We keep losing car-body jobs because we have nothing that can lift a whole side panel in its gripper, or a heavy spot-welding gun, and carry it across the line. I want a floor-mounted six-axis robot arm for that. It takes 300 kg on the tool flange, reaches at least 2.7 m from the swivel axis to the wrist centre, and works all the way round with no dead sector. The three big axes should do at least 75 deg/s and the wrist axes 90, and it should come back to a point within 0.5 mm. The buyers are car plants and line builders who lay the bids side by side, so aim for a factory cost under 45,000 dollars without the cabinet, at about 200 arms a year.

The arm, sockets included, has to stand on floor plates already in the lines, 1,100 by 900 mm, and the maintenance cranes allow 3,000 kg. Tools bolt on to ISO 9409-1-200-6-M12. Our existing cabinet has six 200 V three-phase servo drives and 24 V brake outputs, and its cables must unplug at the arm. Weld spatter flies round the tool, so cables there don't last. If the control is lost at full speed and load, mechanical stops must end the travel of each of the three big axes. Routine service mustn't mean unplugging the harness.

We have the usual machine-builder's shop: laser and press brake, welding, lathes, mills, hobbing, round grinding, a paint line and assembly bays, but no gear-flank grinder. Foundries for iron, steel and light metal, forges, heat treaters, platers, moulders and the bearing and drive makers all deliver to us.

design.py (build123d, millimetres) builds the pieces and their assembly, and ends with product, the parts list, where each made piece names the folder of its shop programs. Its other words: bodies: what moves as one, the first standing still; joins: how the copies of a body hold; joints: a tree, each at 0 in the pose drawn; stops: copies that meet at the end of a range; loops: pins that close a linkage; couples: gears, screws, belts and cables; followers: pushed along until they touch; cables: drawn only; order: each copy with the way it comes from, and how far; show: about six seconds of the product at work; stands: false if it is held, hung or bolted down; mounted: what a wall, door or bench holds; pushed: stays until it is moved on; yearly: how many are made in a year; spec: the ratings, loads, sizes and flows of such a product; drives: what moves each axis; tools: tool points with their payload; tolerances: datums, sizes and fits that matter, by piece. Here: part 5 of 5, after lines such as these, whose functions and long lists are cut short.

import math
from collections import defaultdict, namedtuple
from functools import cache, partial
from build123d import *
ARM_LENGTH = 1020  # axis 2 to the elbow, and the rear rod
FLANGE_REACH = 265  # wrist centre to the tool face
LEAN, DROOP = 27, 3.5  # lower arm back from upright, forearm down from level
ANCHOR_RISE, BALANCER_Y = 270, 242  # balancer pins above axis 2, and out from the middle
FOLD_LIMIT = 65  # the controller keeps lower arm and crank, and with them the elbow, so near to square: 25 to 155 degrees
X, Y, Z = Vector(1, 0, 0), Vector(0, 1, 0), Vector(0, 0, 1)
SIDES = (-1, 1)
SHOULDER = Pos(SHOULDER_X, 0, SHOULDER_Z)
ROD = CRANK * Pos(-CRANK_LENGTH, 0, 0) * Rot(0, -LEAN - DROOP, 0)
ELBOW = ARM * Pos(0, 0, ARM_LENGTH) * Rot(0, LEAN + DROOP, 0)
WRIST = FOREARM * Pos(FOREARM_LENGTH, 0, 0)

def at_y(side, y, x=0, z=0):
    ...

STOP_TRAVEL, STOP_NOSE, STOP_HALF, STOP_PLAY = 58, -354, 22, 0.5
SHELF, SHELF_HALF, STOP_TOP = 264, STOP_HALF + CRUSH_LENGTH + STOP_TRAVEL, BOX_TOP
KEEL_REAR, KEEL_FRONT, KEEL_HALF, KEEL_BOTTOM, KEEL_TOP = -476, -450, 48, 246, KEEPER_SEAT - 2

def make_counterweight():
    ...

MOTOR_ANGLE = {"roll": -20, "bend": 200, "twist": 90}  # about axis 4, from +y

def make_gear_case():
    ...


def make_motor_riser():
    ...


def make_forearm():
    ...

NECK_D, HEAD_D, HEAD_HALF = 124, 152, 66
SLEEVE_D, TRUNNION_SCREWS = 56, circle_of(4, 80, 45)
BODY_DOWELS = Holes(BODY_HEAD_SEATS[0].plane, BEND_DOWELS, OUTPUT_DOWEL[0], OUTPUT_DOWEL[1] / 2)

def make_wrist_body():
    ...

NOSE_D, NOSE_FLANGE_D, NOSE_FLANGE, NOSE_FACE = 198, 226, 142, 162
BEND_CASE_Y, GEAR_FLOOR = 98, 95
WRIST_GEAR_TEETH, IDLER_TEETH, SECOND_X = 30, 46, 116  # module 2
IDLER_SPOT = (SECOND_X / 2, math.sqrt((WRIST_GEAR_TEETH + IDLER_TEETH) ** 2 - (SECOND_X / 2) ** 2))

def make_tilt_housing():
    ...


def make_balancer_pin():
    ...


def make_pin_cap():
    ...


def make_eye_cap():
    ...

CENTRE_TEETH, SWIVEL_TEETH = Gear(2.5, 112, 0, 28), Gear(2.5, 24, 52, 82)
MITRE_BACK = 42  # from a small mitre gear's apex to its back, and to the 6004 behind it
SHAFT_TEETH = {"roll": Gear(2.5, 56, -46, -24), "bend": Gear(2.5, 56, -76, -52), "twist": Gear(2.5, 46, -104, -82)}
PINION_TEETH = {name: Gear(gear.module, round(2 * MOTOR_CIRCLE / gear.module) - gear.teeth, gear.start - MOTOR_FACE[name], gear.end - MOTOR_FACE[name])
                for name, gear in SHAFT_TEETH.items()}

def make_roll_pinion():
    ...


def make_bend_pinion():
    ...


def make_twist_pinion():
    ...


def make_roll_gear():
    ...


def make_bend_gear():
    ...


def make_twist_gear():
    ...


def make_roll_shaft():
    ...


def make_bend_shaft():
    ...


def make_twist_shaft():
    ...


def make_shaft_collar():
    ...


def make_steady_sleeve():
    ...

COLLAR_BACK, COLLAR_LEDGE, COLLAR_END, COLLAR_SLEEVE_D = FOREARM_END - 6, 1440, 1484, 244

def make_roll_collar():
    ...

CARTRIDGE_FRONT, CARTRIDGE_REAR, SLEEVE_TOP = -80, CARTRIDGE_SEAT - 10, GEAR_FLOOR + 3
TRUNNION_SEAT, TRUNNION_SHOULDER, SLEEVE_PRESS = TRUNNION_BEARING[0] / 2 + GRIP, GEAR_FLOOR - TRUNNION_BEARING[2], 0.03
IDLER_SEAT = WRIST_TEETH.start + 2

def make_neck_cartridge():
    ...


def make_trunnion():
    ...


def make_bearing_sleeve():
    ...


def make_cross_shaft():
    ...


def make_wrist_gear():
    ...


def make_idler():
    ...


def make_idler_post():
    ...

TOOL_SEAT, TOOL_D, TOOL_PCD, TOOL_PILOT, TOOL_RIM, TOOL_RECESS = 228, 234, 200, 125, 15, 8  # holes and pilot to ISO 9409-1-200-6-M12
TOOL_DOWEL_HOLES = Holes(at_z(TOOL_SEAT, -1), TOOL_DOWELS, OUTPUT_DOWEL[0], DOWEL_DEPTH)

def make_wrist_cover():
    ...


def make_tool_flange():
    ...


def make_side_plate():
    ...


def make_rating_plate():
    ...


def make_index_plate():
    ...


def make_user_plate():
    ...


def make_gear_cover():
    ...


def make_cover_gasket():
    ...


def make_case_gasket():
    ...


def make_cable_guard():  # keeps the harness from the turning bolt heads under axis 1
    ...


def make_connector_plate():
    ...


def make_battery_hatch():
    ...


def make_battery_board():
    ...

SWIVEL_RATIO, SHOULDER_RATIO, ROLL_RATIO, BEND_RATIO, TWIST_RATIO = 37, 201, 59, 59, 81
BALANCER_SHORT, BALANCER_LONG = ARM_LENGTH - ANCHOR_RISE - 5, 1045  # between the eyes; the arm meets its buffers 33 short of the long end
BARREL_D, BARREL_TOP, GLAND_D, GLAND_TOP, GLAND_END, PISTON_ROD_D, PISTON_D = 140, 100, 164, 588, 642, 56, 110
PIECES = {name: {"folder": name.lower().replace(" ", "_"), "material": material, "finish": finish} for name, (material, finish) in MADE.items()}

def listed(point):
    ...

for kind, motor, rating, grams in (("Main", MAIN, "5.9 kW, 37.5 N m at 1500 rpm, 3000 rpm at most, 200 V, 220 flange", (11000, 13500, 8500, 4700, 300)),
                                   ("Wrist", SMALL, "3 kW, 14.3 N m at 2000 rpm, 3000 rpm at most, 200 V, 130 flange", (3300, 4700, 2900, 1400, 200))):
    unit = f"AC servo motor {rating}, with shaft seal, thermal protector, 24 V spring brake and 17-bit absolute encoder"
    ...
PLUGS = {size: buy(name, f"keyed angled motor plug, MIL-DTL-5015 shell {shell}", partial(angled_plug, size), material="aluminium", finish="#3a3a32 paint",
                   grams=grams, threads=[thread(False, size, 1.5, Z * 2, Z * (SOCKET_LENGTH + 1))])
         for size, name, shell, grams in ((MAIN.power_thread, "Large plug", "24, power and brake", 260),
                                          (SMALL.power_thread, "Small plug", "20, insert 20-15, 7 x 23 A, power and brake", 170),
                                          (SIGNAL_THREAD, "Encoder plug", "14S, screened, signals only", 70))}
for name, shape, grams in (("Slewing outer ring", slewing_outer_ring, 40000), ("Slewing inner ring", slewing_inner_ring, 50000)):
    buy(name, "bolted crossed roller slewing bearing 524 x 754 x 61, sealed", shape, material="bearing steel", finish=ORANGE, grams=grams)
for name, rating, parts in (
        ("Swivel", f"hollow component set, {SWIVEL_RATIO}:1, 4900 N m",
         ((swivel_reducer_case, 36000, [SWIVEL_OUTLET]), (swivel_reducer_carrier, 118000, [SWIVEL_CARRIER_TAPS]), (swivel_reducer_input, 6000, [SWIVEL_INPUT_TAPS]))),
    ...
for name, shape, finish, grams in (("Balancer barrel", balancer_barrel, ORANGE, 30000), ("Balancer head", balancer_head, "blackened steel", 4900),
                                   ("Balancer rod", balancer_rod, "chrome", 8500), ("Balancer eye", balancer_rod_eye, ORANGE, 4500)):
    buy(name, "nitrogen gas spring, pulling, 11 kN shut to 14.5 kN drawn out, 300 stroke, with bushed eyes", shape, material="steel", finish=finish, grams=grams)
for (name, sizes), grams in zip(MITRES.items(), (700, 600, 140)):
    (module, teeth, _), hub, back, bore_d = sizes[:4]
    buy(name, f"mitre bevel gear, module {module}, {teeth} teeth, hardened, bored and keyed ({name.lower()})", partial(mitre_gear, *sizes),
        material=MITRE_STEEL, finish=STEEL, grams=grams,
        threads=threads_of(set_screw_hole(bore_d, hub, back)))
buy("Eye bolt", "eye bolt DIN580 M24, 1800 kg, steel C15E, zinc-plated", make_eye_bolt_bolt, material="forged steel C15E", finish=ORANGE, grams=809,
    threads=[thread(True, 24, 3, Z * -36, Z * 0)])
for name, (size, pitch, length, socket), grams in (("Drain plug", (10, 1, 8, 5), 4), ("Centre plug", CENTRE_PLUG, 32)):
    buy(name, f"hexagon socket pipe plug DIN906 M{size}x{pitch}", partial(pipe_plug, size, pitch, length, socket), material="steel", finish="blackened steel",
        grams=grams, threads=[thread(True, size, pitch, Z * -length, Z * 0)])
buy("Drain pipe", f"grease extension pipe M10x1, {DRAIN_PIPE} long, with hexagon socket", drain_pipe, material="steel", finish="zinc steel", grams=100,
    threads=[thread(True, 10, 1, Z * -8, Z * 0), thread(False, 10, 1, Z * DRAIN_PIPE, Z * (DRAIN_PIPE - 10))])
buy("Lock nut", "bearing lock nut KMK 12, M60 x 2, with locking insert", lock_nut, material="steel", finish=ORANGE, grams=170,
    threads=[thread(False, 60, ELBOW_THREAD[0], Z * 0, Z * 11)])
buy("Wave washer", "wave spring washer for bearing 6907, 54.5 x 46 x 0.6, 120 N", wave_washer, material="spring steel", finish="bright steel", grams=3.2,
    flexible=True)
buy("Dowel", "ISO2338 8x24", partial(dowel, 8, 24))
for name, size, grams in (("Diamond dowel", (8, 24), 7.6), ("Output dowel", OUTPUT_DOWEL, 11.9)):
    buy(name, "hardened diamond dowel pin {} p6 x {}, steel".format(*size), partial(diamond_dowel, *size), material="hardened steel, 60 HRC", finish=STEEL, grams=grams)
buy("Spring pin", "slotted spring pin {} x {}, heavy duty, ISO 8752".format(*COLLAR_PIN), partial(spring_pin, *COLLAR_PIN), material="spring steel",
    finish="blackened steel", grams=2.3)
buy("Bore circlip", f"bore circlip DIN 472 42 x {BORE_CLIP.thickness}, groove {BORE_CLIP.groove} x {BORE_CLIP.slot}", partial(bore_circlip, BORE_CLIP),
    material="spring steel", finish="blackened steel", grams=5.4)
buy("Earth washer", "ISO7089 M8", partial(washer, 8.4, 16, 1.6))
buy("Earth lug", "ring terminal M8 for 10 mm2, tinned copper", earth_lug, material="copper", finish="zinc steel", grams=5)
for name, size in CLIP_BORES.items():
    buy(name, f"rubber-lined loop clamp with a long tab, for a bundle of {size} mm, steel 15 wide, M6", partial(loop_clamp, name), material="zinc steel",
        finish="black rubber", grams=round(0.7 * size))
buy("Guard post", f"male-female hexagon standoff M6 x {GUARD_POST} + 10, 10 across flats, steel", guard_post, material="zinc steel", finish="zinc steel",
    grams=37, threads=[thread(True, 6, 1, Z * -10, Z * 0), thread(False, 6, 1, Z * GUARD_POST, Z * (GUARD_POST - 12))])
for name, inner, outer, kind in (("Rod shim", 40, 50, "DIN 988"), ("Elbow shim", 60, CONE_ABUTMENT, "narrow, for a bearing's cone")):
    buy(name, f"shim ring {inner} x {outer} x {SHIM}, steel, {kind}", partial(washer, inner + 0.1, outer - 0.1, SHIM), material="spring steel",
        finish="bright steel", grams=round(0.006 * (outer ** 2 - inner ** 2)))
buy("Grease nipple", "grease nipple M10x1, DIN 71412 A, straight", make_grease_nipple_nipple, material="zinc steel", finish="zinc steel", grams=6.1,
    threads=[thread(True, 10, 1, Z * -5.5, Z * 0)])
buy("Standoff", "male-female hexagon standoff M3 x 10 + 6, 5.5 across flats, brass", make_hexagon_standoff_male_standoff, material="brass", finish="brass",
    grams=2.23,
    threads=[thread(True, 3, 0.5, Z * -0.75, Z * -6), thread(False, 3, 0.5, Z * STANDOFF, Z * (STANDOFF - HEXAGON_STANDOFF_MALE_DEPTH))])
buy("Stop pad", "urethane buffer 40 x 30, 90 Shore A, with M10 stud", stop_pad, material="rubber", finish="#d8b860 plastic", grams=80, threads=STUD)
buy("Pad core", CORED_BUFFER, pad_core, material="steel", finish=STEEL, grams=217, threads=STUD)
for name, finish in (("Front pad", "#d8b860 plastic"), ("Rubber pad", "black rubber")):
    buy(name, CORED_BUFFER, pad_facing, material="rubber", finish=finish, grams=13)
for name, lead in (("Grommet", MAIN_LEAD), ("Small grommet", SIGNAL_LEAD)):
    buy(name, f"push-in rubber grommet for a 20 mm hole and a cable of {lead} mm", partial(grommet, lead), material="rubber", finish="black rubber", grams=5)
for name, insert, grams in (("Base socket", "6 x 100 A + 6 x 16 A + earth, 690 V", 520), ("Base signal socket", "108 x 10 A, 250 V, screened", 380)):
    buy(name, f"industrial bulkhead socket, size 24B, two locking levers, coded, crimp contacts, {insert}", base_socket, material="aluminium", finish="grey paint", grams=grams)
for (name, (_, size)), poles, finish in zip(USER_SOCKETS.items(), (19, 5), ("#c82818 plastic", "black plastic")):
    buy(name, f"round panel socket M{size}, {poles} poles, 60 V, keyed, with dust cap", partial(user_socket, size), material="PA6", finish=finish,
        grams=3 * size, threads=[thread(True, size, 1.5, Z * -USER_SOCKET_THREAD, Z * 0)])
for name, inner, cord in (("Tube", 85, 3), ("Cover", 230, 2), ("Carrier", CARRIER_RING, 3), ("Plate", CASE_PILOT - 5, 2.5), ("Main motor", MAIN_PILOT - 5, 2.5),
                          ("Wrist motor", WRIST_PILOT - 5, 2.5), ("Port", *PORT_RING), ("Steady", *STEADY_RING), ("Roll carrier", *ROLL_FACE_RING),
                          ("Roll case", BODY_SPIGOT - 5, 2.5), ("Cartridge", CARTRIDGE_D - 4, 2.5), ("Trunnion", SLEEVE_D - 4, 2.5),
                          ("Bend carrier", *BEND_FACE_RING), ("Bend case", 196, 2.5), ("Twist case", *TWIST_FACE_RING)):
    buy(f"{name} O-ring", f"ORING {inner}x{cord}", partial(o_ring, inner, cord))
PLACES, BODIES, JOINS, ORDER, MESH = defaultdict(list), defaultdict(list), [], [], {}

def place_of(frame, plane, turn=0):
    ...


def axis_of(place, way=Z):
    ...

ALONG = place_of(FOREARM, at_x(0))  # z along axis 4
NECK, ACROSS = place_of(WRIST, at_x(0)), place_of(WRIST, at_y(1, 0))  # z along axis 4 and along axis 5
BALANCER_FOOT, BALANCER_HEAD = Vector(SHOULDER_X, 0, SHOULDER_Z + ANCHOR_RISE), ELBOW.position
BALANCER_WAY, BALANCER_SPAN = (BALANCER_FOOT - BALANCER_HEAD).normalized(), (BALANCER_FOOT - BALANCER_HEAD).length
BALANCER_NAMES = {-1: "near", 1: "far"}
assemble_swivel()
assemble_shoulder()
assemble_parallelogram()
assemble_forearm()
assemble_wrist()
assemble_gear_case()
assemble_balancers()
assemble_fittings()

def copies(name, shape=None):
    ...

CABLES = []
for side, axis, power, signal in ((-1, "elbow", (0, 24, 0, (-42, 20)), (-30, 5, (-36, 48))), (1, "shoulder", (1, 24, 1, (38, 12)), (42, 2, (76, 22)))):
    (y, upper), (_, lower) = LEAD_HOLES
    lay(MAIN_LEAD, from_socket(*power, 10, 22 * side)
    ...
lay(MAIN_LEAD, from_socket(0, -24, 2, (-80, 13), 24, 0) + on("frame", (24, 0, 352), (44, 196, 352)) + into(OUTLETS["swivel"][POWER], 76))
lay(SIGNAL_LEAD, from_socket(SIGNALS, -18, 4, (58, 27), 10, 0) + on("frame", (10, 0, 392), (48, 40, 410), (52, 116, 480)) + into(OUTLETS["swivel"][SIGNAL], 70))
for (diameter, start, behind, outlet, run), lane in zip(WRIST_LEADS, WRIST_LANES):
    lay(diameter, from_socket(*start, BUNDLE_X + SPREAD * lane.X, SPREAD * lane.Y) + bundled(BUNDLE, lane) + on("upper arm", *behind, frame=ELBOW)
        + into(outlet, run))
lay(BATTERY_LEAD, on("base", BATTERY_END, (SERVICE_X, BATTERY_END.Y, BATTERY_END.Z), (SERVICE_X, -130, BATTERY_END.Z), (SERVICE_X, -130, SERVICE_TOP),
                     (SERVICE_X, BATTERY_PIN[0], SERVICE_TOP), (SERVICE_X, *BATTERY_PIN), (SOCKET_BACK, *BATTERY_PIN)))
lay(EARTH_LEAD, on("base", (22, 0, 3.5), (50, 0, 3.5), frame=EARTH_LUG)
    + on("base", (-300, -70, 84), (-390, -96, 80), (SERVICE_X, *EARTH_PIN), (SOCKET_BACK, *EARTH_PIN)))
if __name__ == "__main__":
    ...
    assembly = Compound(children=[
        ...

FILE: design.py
        *copies("Counterweight", make_counterweight()),  # Counterweight
        *copies("Painted screw M20x70"),  # Painted screw M20x70
        *copies("Shaft seal 75x95"),  # Shaft seal 75x95
        *copies("Roll gear", make_roll_gear()),  # Roll gear
        *copies("Bearing 6915 outer ring"),  # Bearing 6915 outer ring
        *copies("Bearing 6915 inner ring"),  # Bearing 6915 inner ring
        *copies("Forearm", make_forearm()),  # Forearm
        *copies("Painted screw M16x50"),  # Painted screw M16x50
        *copies("Painted screw M10x12"),  # Painted screw M10x12
        *copies("Roll shaft", make_roll_shaft()),  # Roll shaft
        *copies("Key 8x40"),  # Key 8x40
        *copies("Roll collar", make_roll_collar()),  # Roll collar
        *copies("Roll reducer case"),  # Roll reducer case
        *copies("Roll reducer carrier"),  # Roll reducer carrier
        *copies("Roll reducer input"),  # Roll reducer input
        *copies("Roll carrier O-ring"),  # Roll carrier O-ring
        *copies("Roll case O-ring"),  # Roll case O-ring
        *copies("Shaft seal 72x90"),  # Shaft seal 72x90
        *copies("Painted screw M8x80"),  # Painted screw M8x80
        *copies("Wrist body", make_wrist_body()),  # Wrist body
        *copies("Bend shaft", make_bend_shaft()),  # Bend shaft
        *copies("Key 8x22"),  # Key 8x22
        *copies("Bend mitre pinion"),  # Bend mitre pinion
        *copies("Set screw M6"),  # Set screw M6
        *copies("Bearing 6008 outer ring"),  # Bearing 6008 outer ring
        *copies("Bearing 6008 inner ring"),  # Bearing 6008 inner ring
        *copies("Neck cartridge", make_neck_cartridge()),  # Neck cartridge
        *copies("Cartridge O-ring"),  # Cartridge O-ring
        *copies("Twist shaft", make_twist_shaft()),  # Twist shaft
        *copies("Shaft collar", make_shaft_collar()),  # Shaft collar
        *copies("Spring pin"),  # Spring pin
        *copies("Bearing 6004 outer ring"),  # Bearing 6004 outer ring
        *copies("Bearing 6004 inner ring"),  # Bearing 6004 inner ring
        *copies("Key 6x16"),  # Key 6x16
        *copies("Steady sleeve", make_steady_sleeve()),  # Steady sleeve
        *copies("Steady O-ring"),  # Steady O-ring
        *copies("Bearing 61704 outer ring"),  # Bearing 61704 outer ring
        *copies("Bearing 61704 inner ring"),  # Bearing 61704 inner ring
        *copies("Bore circlip"),  # Bore circlip
        *copies("Twist mitre"),  # Twist mitre
        *copies("Washer M6"),  # Washer M6
        *copies("Screw M6x16"),  # Screw M6x16
        *copies("Painted screw M8x40"),  # Painted screw M8x40
        *copies("Tilt housing", make_tilt_housing()),  # Tilt housing
        *copies("Output dowel"),  # Output dowel
        *copies("Bend reducer case"),  # Bend reducer case
        *copies("Bend reducer carrier"),  # Bend reducer carrier
        *copies("Bend reducer input"),  # Bend reducer input
        *copies("Bend carrier O-ring"),  # Bend carrier O-ring
        *copies("Bend case O-ring"),  # Bend case O-ring
        *copies("Bend mitre wheel"),  # Bend mitre wheel
        *copies("Screw M10x55"),  # Screw M10x55
        *copies("Screw M8x30"),  # Screw M8x30
        *copies("Wrist cover", make_wrist_cover()),  # Wrist cover
        *copies("Cover O-ring"),  # Cover O-ring
        *copies("Painted screw M8x20"),  # Painted screw M8x20
        *copies("Cross shaft", make_cross_shaft()),  # Cross shaft
        *copies("Set screw M5"),  # Set screw M5
        *copies("Trunnion", make_trunnion()),  # Trunnion
        *copies("Trunnion O-ring"),  # Trunnion O-ring
        *copies("Screw M6x35"),  # Screw M6x35
        *copies("Shaft seal 100x120"),  # Shaft seal 100x120
        *copies("Bearing 6820 outer ring"),  # Bearing 6820 outer ring
        *copies("Bearing 6820 inner ring"),  # Bearing 6820 inner ring
        *copies("Bearing sleeve", make_bearing_sleeve()),  # Bearing sleeve
        *copies("Wrist gear", make_wrist_gear()),  # Wrist gear
        *copies("Idler", make_idler()),  # Idler
        *copies("Bearing 6203 outer ring"),  # Bearing 6203 outer ring
        *copies("Bearing 6203 inner ring"),  # Bearing 6203 inner ring
        *copies("Idler post", make_idler_post()),  # Idler post
        *copies("Cover gasket", make_cover_gasket()),  # Cover gasket
        *copies("Gear cover", make_gear_cover()),  # Gear cover
        *copies("Painted screw M5x16"),  # Painted screw M5x16
        *copies("Twist reducer case"),  # Twist reducer case
        *copies("Twist reducer carrier"),  # Twist reducer carrier
        *copies("Twist reducer input"),  # Twist reducer input
        *copies("Twist case O-ring"),  # Twist case O-ring
        *copies("Centre plug"),  # Centre plug
        *copies("Painted screw M6x25"),  # Painted screw M6x25
        *copies("Tool flange", make_tool_flange()),  # Tool flange
        *copies("Screw M10x35"),  # Screw M10x35
        *copies("Bend gear", make_bend_gear()),  # Bend gear
        *copies("Bearing 6911 outer ring"),  # Bearing 6911 outer ring
        *copies("Bearing 6911 inner ring"),  # Bearing 6911 inner ring
        *copies("Key 6x40"),  # Key 6x40
        *copies("Twist gear", make_twist_gear()),  # Twist gear
        *copies("Bearing 6907 outer ring"),  # Bearing 6907 outer ring
        *copies("Bearing 6907 inner ring"),  # Bearing 6907 inner ring
        *copies("Dowel"),  # Dowel
        *copies("Diamond dowel"),  # Diamond dowel
        *copies("Case gasket", make_case_gasket()),  # Case gasket
        *copies("Gear case", make_gear_case()),  # Gear case
        *copies("Wave washer"),  # Wave washer
        *copies("Painted screw M10x130"),  # Painted screw M10x130
        *copies("User plate", make_user_plate()),  # User plate
        *copies("Signal socket"),  # Signal socket
        *copies("Bus socket"),  # Bus socket
        *copies("Painted screw M6x12"),  # Painted screw M6x12
        *copies("Wrist motor"),  # Wrist motor
        *copies("Wrist motor stator"),  # Wrist motor stator
        *copies("Wrist motor rotor"),  # Wrist motor rotor
        *copies("Wrist motor brake"),  # Wrist motor brake
        *copies("Wrist motor encoder"),  # Wrist motor encoder
        *copies("Wrist motor O-ring"),  # Wrist motor O-ring
        *copies("Roll pinion", make_roll_pinion()),  # Roll pinion
        *copies("Bearing 61908 outer ring"),  # Bearing 61908 outer ring
        *copies("Bearing 61908 inner ring"),  # Bearing 61908 inner ring
        *copies("Washer M10"),  # Washer M10
        *copies("Screw M10x25"),  # Screw M10x25
        *copies("Small plug"),  # Small plug
        *copies("Screw M8x25"),  # Screw M8x25
        *copies("Bend pinion", make_bend_pinion()),  # Bend pinion
        *copies("Motor riser", make_motor_riser()),  # Motor riser
        *copies("Twist pinion", make_twist_pinion()),  # Twist pinion
        *copies("Bearing 6009 outer ring"),  # Bearing 6009 outer ring
        *copies("Bearing 6009 inner ring"),  # Bearing 6009 inner ring
        *copies("Screw M8x120"),  # Screw M8x120
        *copies("Balancer pin", make_balancer_pin()),  # Balancer pin
        *copies("Screw M10x30"),  # Screw M10x30
        *copies("Balancer barrel"),  # Balancer barrel
        *copies("Balancer head"),  # Balancer head
        *copies("Balancer rod"),  # Balancer rod
        *copies("Balancer eye"),  # Balancer eye
        *copies("Eye cap", make_eye_cap()),  # Eye cap
        *copies("Painted screw M10x25"),  # Painted screw M10x25
        *copies("Pin cap", make_pin_cap()),  # Pin cap
        *copies("Grommet"),  # Grommet
        *copies("Small grommet"),  # Small grommet
        *copies("Side plate", make_side_plate()),  # Side plate
        *copies("Screw M6x12"),  # Screw M6x12
        *copies("Index plate", make_index_plate()),  # Index plate
        *copies("Rating plate", make_rating_plate()),  # Rating plate
        *copies("Screw M5x10"),  # Screw M5x10
        *copies("Connector plate", make_connector_plate()),  # Connector plate
        *copies("Base socket"),  # Base socket
        *copies("Screw M4x8"),  # Screw M4x8
        *copies("Base signal socket"),  # Base signal socket
        *copies("Battery hatch", make_battery_hatch()),  # Battery hatch
        *copies("Standoff"),  # Standoff
        *copies("Battery board", make_battery_board()),  # Battery board
        *copies("Screw M3x6"),  # Screw M3x6
        *copies("Earth washer"),  # Earth washer
        *copies("Screw M8x12"),  # Screw M8x12
        *copies("Earth lug"),  # Earth lug
        *copies("Guard post"),  # Guard post
        *copies("Cable guard", make_cable_guard()),  # Cable guard
        *copies("Power clamp"),  # Power clamp
        *copies("Screw M6x8"),  # Screw M6x8
        *copies("Signal clamp"),  # Signal clamp
    ])


# ---------------------------------------------------------------- joints and drives
def hinge(name, on, moves, place, way=Z, **more):
    return {"name": name, "type": "hinge", "on": on, "moves": moves, "at": listed(place.position), "axis": listed(axis_of(place, way)), **more}


def pin(between, point):
    return {"between": between, "at": listed(point), "axis": [0, 1, 0]}


def geared(follows, drive, ratio, follower, driver, **more):
    return {"follows": follows, "drive": drive, "ratio": ratio,
            "between": [MESH[follower] if follower in MESH else follower, MESH[driver] if driver in MESH else driver], **more}


def driven(joint, axis, rated, peak, speed, **more):
    return {"joint": joint, "by": MESH[axis + " motor"], "rated": rated, "peak": peak, "speed": speed, "brake": True, **more}


# The parallelogram carries the turn of axis 3 past axis 2 to the elbow, so the crank and its motor turn by axis 2 + elbow. The controller commands
# those two angles: the elbow's range keeps the linkage off its dead centres, and their sum is held within the range of axis 3, in which the
# forearm points from 35 above level to 120 below.
MID_REACH = {"axis 2": 68}  # where the lower arm leaves crank and elbow their widest swing
JOINTS = [
    hinge("axis 1", "base", "frame", Pos(0, 0, 230), range=[-180, 180]),
    hinge("axis 2", "frame", "lower arm", SHOULDER, Y, range=[LEAN - 45, LEAN + 80]),
    hinge("axis 3", "frame", "crank", SHOULDER, Y, range=[-35 - DROOP, 120 - DROOP], after=MID_REACH),
    hinge("elbow", "lower arm", "upper arm", ELBOW, Y, range=[side * FOLD_LIMIT - LEAN - DROOP for side in SIDES], after=MID_REACH),
    hinge("rod foot", "crank", "rod", ROD, Y),
    hinge("axis 4", "upper arm", "wrist", ALONG * Pos(0, 0, COLLAR_LEDGE), range=[-360, 360]),  # the controller allows 180 each way, to spare the tool's hose
    hinge("axis 5", "wrist", "tilt", ACROSS, range=[-120, 120]),
    hinge("axis 6", "tilt", "flange", NECK * Pos(0, 0, TOOL_SEAT), range=[-180, 180]),
    {"name": "stop slide", "type": "slide", "on": "base", "moves": "stop slide", "at": [(KEEL_REAR + KEEL_FRONT) / 2, 0, SHELF], "axis": listed(Y),
     "range": [-STOP_TRAVEL, STOP_TRAVEL]},
    hinge("centre gear", "frame", "centre gear", Pos(0, 0, 200)),
    *[hinge(f"{axis} rotor", "frame" if axis in ("swivel", "shoulder", "elbow") else "upper arm", f"{axis} rotor", MESH[axis + " rotor place"])
      for axis in ("swivel", "shoulder", "elbow", "roll", "bend", "twist")],
    hinge("roll shaft", "upper arm", "roll shaft", ALONG),
    hinge("bend shaft", "upper arm", "bend shaft", NECK * Pos(0, 0, CARTRIDGE_FRONT)),
    hinge("twist shaft", "upper arm", "twist shaft", NECK * Pos(0, 0, -MITRE_BACK)),
    hinge("bend input", "wrist", "bend input", ACROSS * Pos(0, 0, -BEND_CASE_Y)),
    hinge("cross shaft", "tilt", "cross shaft", ACROSS * Pos(0, 0, HEAD_HALF)),
    hinge("idler", "tilt", "idler", place_of(WRIST, at_y(1, IDLER_SEAT, *IDLER_SPOT))),
    hinge("second shaft", "tilt", "second shaft", place_of(WRIST, at_y(1, HEAD_HALF, SECOND_X))),
    hinge("twist input", "tilt", "twist input", NECK * Pos(0, 0, NOSE_FACE + 30)),
    *[hinge(f"{name} balancer", "lower arm", f"{name} barrel", Pos(BALANCER_HEAD + Y * side * BALANCER_Y), Y) for side, name in BALANCER_NAMES.items()],
    *[{"name": f"{name} stroke", "type": "slide", "on": f"{name} barrel", "moves": f"{name} piston",
       "at": listed(BALANCER_HEAD + Y * side * BALANCER_Y + BALANCER_WAY * GLAND_END), "axis": listed(BALANCER_WAY),
       "range": [round(BALANCER_SHORT - BALANCER_SPAN, 2), round(BALANCER_LONG - BALANCER_SPAN, 2)]} for side, name in BALANCER_NAMES.items()],
]
# The wrist is geared in line: the controller adds the turn of axis 4 to the bend shaft, and those of axes 4 and 5 to the twist shaft.
COUPLES = [
    geared("centre gear", "axis 1", -SWIVEL_RATIO, MESH["swivel"][2], MESH["swivel"][1], unit=True),
    geared("swivel rotor", "centre gear", CENTRE_TEETH.teeth / SWIVEL_TEETH.teeth, "swivel pinion", "centre gear"),
    geared("shoulder rotor", "axis 2", -SHOULDER_RATIO, MESH["shoulder"][2], MESH["shoulder"][1], unit=True),
    geared("elbow rotor", "axis 3", SHOULDER_RATIO, MESH["elbow"][2], MESH["elbow"][1], unit=True),
    geared("roll shaft", "axis 4", ROLL_RATIO, MESH["roll"][2], MESH["roll"][0], unit=True),
    geared("bend input", "axis 5", BEND_RATIO, MESH["bend"][2], MESH["bend"][0], unit=True),
    geared("bend shaft", "bend input", -1, "bend mitre", "bend wheel"),
    geared("twist input", "axis 6", -TWIST_RATIO, MESH["twist"][2], MESH["twist"][1], unit=True),
    geared("second shaft", "twist input", -1, "second shaft mitre", "twist wheel"),
    geared("idler", "second shaft", -WRIST_GEAR_TEETH / IDLER_TEETH, "idler", "second shaft gear"),
    geared("cross shaft", "idler", -IDLER_TEETH / WRIST_GEAR_TEETH, "cross shaft gear", "idler"),
    geared("twist shaft", "cross shaft", 1, "twist mitre", "cross shaft mitre"),
    *[geared(f"{axis} rotor", f"{axis} shaft", -SHAFT_TEETH[axis].teeth / PINION_TEETH[axis].teeth, axis + " pinion", axis + " gear")
      for axis in MOTOR_ANGLE],
]

# The bearing sleeve is held by its press fit alone. The pin holes beside the wrist reducers' pilots are placed to suit the pins' play.
SLEEVE_MIDDLE = (MITRE_BACK + GEAR_FLOOR) / 2
TOLERANCES = {
    "Bearing sleeve": {"features": [{"at": [SLEEVE_D / 2 + SLEEVE_PRESS, 0, SLEEVE_MIDDLE], "size": "js6"}]},
    "Tilt housing": {"features": [{"at": [SECOND_X, SLEEVE_MIDDLE, 0], "d": SLEEVE_D, "size": "H7"}]},
    **{name: {"features": [{"at": listed(row.plane.from_local_coords((*spot, -row.depth / 2))), "d": row.d, "size": "H7", "position": 0.02} for spot in row.spots]}
       for name, row in (("Wrist body", BODY_DOWELS), ("Tool flange", TOOL_DOWEL_HOLES))},
}

product = {
    "name": "Six-axis handling robot, 300 kg",
    "yearly": 200,
    "pieces": PIECES,
    "bodies": dict(BODIES),
    "joins": JOINS,
    "joints": JOINTS,
    "loops": [pin(["rod", "upper arm"], (ROD * Pos(0, 0, ARM_LENGTH)).position),
              *[pin([f"{name} piston", "frame"], BALANCER_FOOT + Y * side * BALANCER_Y) for side, name in BALANCER_NAMES.items()]],
    "couples": COUPLES,
    "followers": [{"joint": "stop slide", "between": ["Stop slide-1", "Swivel frame-1"], "pushed": True}],
    "stops": [{"joint": "stop slide", "at": side * STOP_TRAVEL, "between": [f"Crush tube-{k}", "Base-1"]} for k, side in enumerate(SIDES, 1)],
    # Ratings: motor torque x ratio x 0.63 to 0.85; peaks are the reducers' limits. The main motors give their rated torque up to 1,500 rpm and their
    # rated power above it; an axis runs at top speed only for the second of a move, within the motor's short-time rating of 2.5 times that power.
    # With 300 kg on the flange, axis 2 holds 9,150 N m at most, and axis 3, through the rod, 5,980 N m; the frame takes both, 15,100 N m.
    # The balancers leave axis 2 between 1,570 N m forward, loaded, and 1,400 N m backward, empty.
    "drives": [driven("axis 1", "swivel", 4900, 12250, 85), driven("axis 2", "shoulder", 6400, 16000, 85),
               driven("elbow", "elbow", 6400, 16000, 85, **{"with": "axis 2"}),  # the drive of axis 3
               driven("axis 4", "roll", 1400, 3600, 105), driven("axis 5", "bend", 1350, 3500, 110, **{"with": "axis 4"}),
               driven("axis 6", "twist", 880, 2200, 180, **{"with": "axis 5"})],
    "tools": [{"on": "Tool flange-1", "at": listed((WRIST * Pos(FLANGE_REACH, 0, 0)).position), "payload_kg": 300}],
    # Supply, all from the controller's cabinet through the four base sockets; its two-channel stop circuit drops the drives' contactors and the brakes.
    #   Motor rail: 3 x 200 V from six servo drives, 10.5 kVA in all. Main motors 32 A rated, 80 A peak for 1 s; wrist motors 17 A rated, 42 A peak.
    #   Each of the three power sockets takes two motors, on 100 A contacts. A 10 mm2 lead bonds their earth contacts to the base, which has an M8 earth screw outside.
    #   Brake rail: 24 V, 6 A, one switched output for each brake (1.1 A main, 0.8 A wrist).
    #   Encoder rail: 5 V, 1.2 A, from the drives. Backup rail: 3.4 V, under 1 mA, from the battery board's two 3.6 V cells, by the 4 mm lead to the signal socket.
    #   Axes 1 to 3: drives 1 to 3 and brake outputs 1 to 3, by a 14 mm cable each (4 x 6 mm2, 2 x 0.75 mm2) from a power socket to the large plug.
    #   Axes 4 to 6: drives 4 to 6 and brake outputs 4 to 6, by an 11 mm cable each (4 x 2.5 mm2, 2 x 0.5 mm2) from a power socket to the small plug.
    #   Six encoders with the winding thermistors: each drive's feedback input, by an 8 mm screened cable from the signal socket to the encoder plug.
    #   Tool signals and field bus: 24 V, 2 A, by two 8 mm cables from the signal socket to the two sockets on the elbow.
    "cables": CABLES,
    "tolerances": TOLERANCES,
    "order": ORDER,
    "show": [{"move": {"axis 1": -60, "axis 2": 50, "elbow": -30, "axis 5": 66}, "seconds": 1.5},
             {"move": {"axis 2": 66, "elbow": -36, "axis 5": 56, "axis 6": 90}, "seconds": 0.7},
             {"move": {"axis 2": 20, "elbow": -35, "axis 5": 100}, "seconds": 1},
             {"move": {"axis 1": 125, "axis 2": 45, "elbow": -35, "axis 4": 90, "axis 5": 40, "axis 6": -120}, "seconds": 2.2},
             {"move": {"axis 1": 0, "axis 2": 0, "elbow": 0, "axis 4": 0, "axis 5": 0, "axis 6": 0}, "seconds": 1.6}],
    "stands": False,
    "mounted": ["Base-1"],
    "spec": {"grams": 2685000, "mates": [["Tool flange-1", f"PCD {TOOL_PCD}"]]},
}
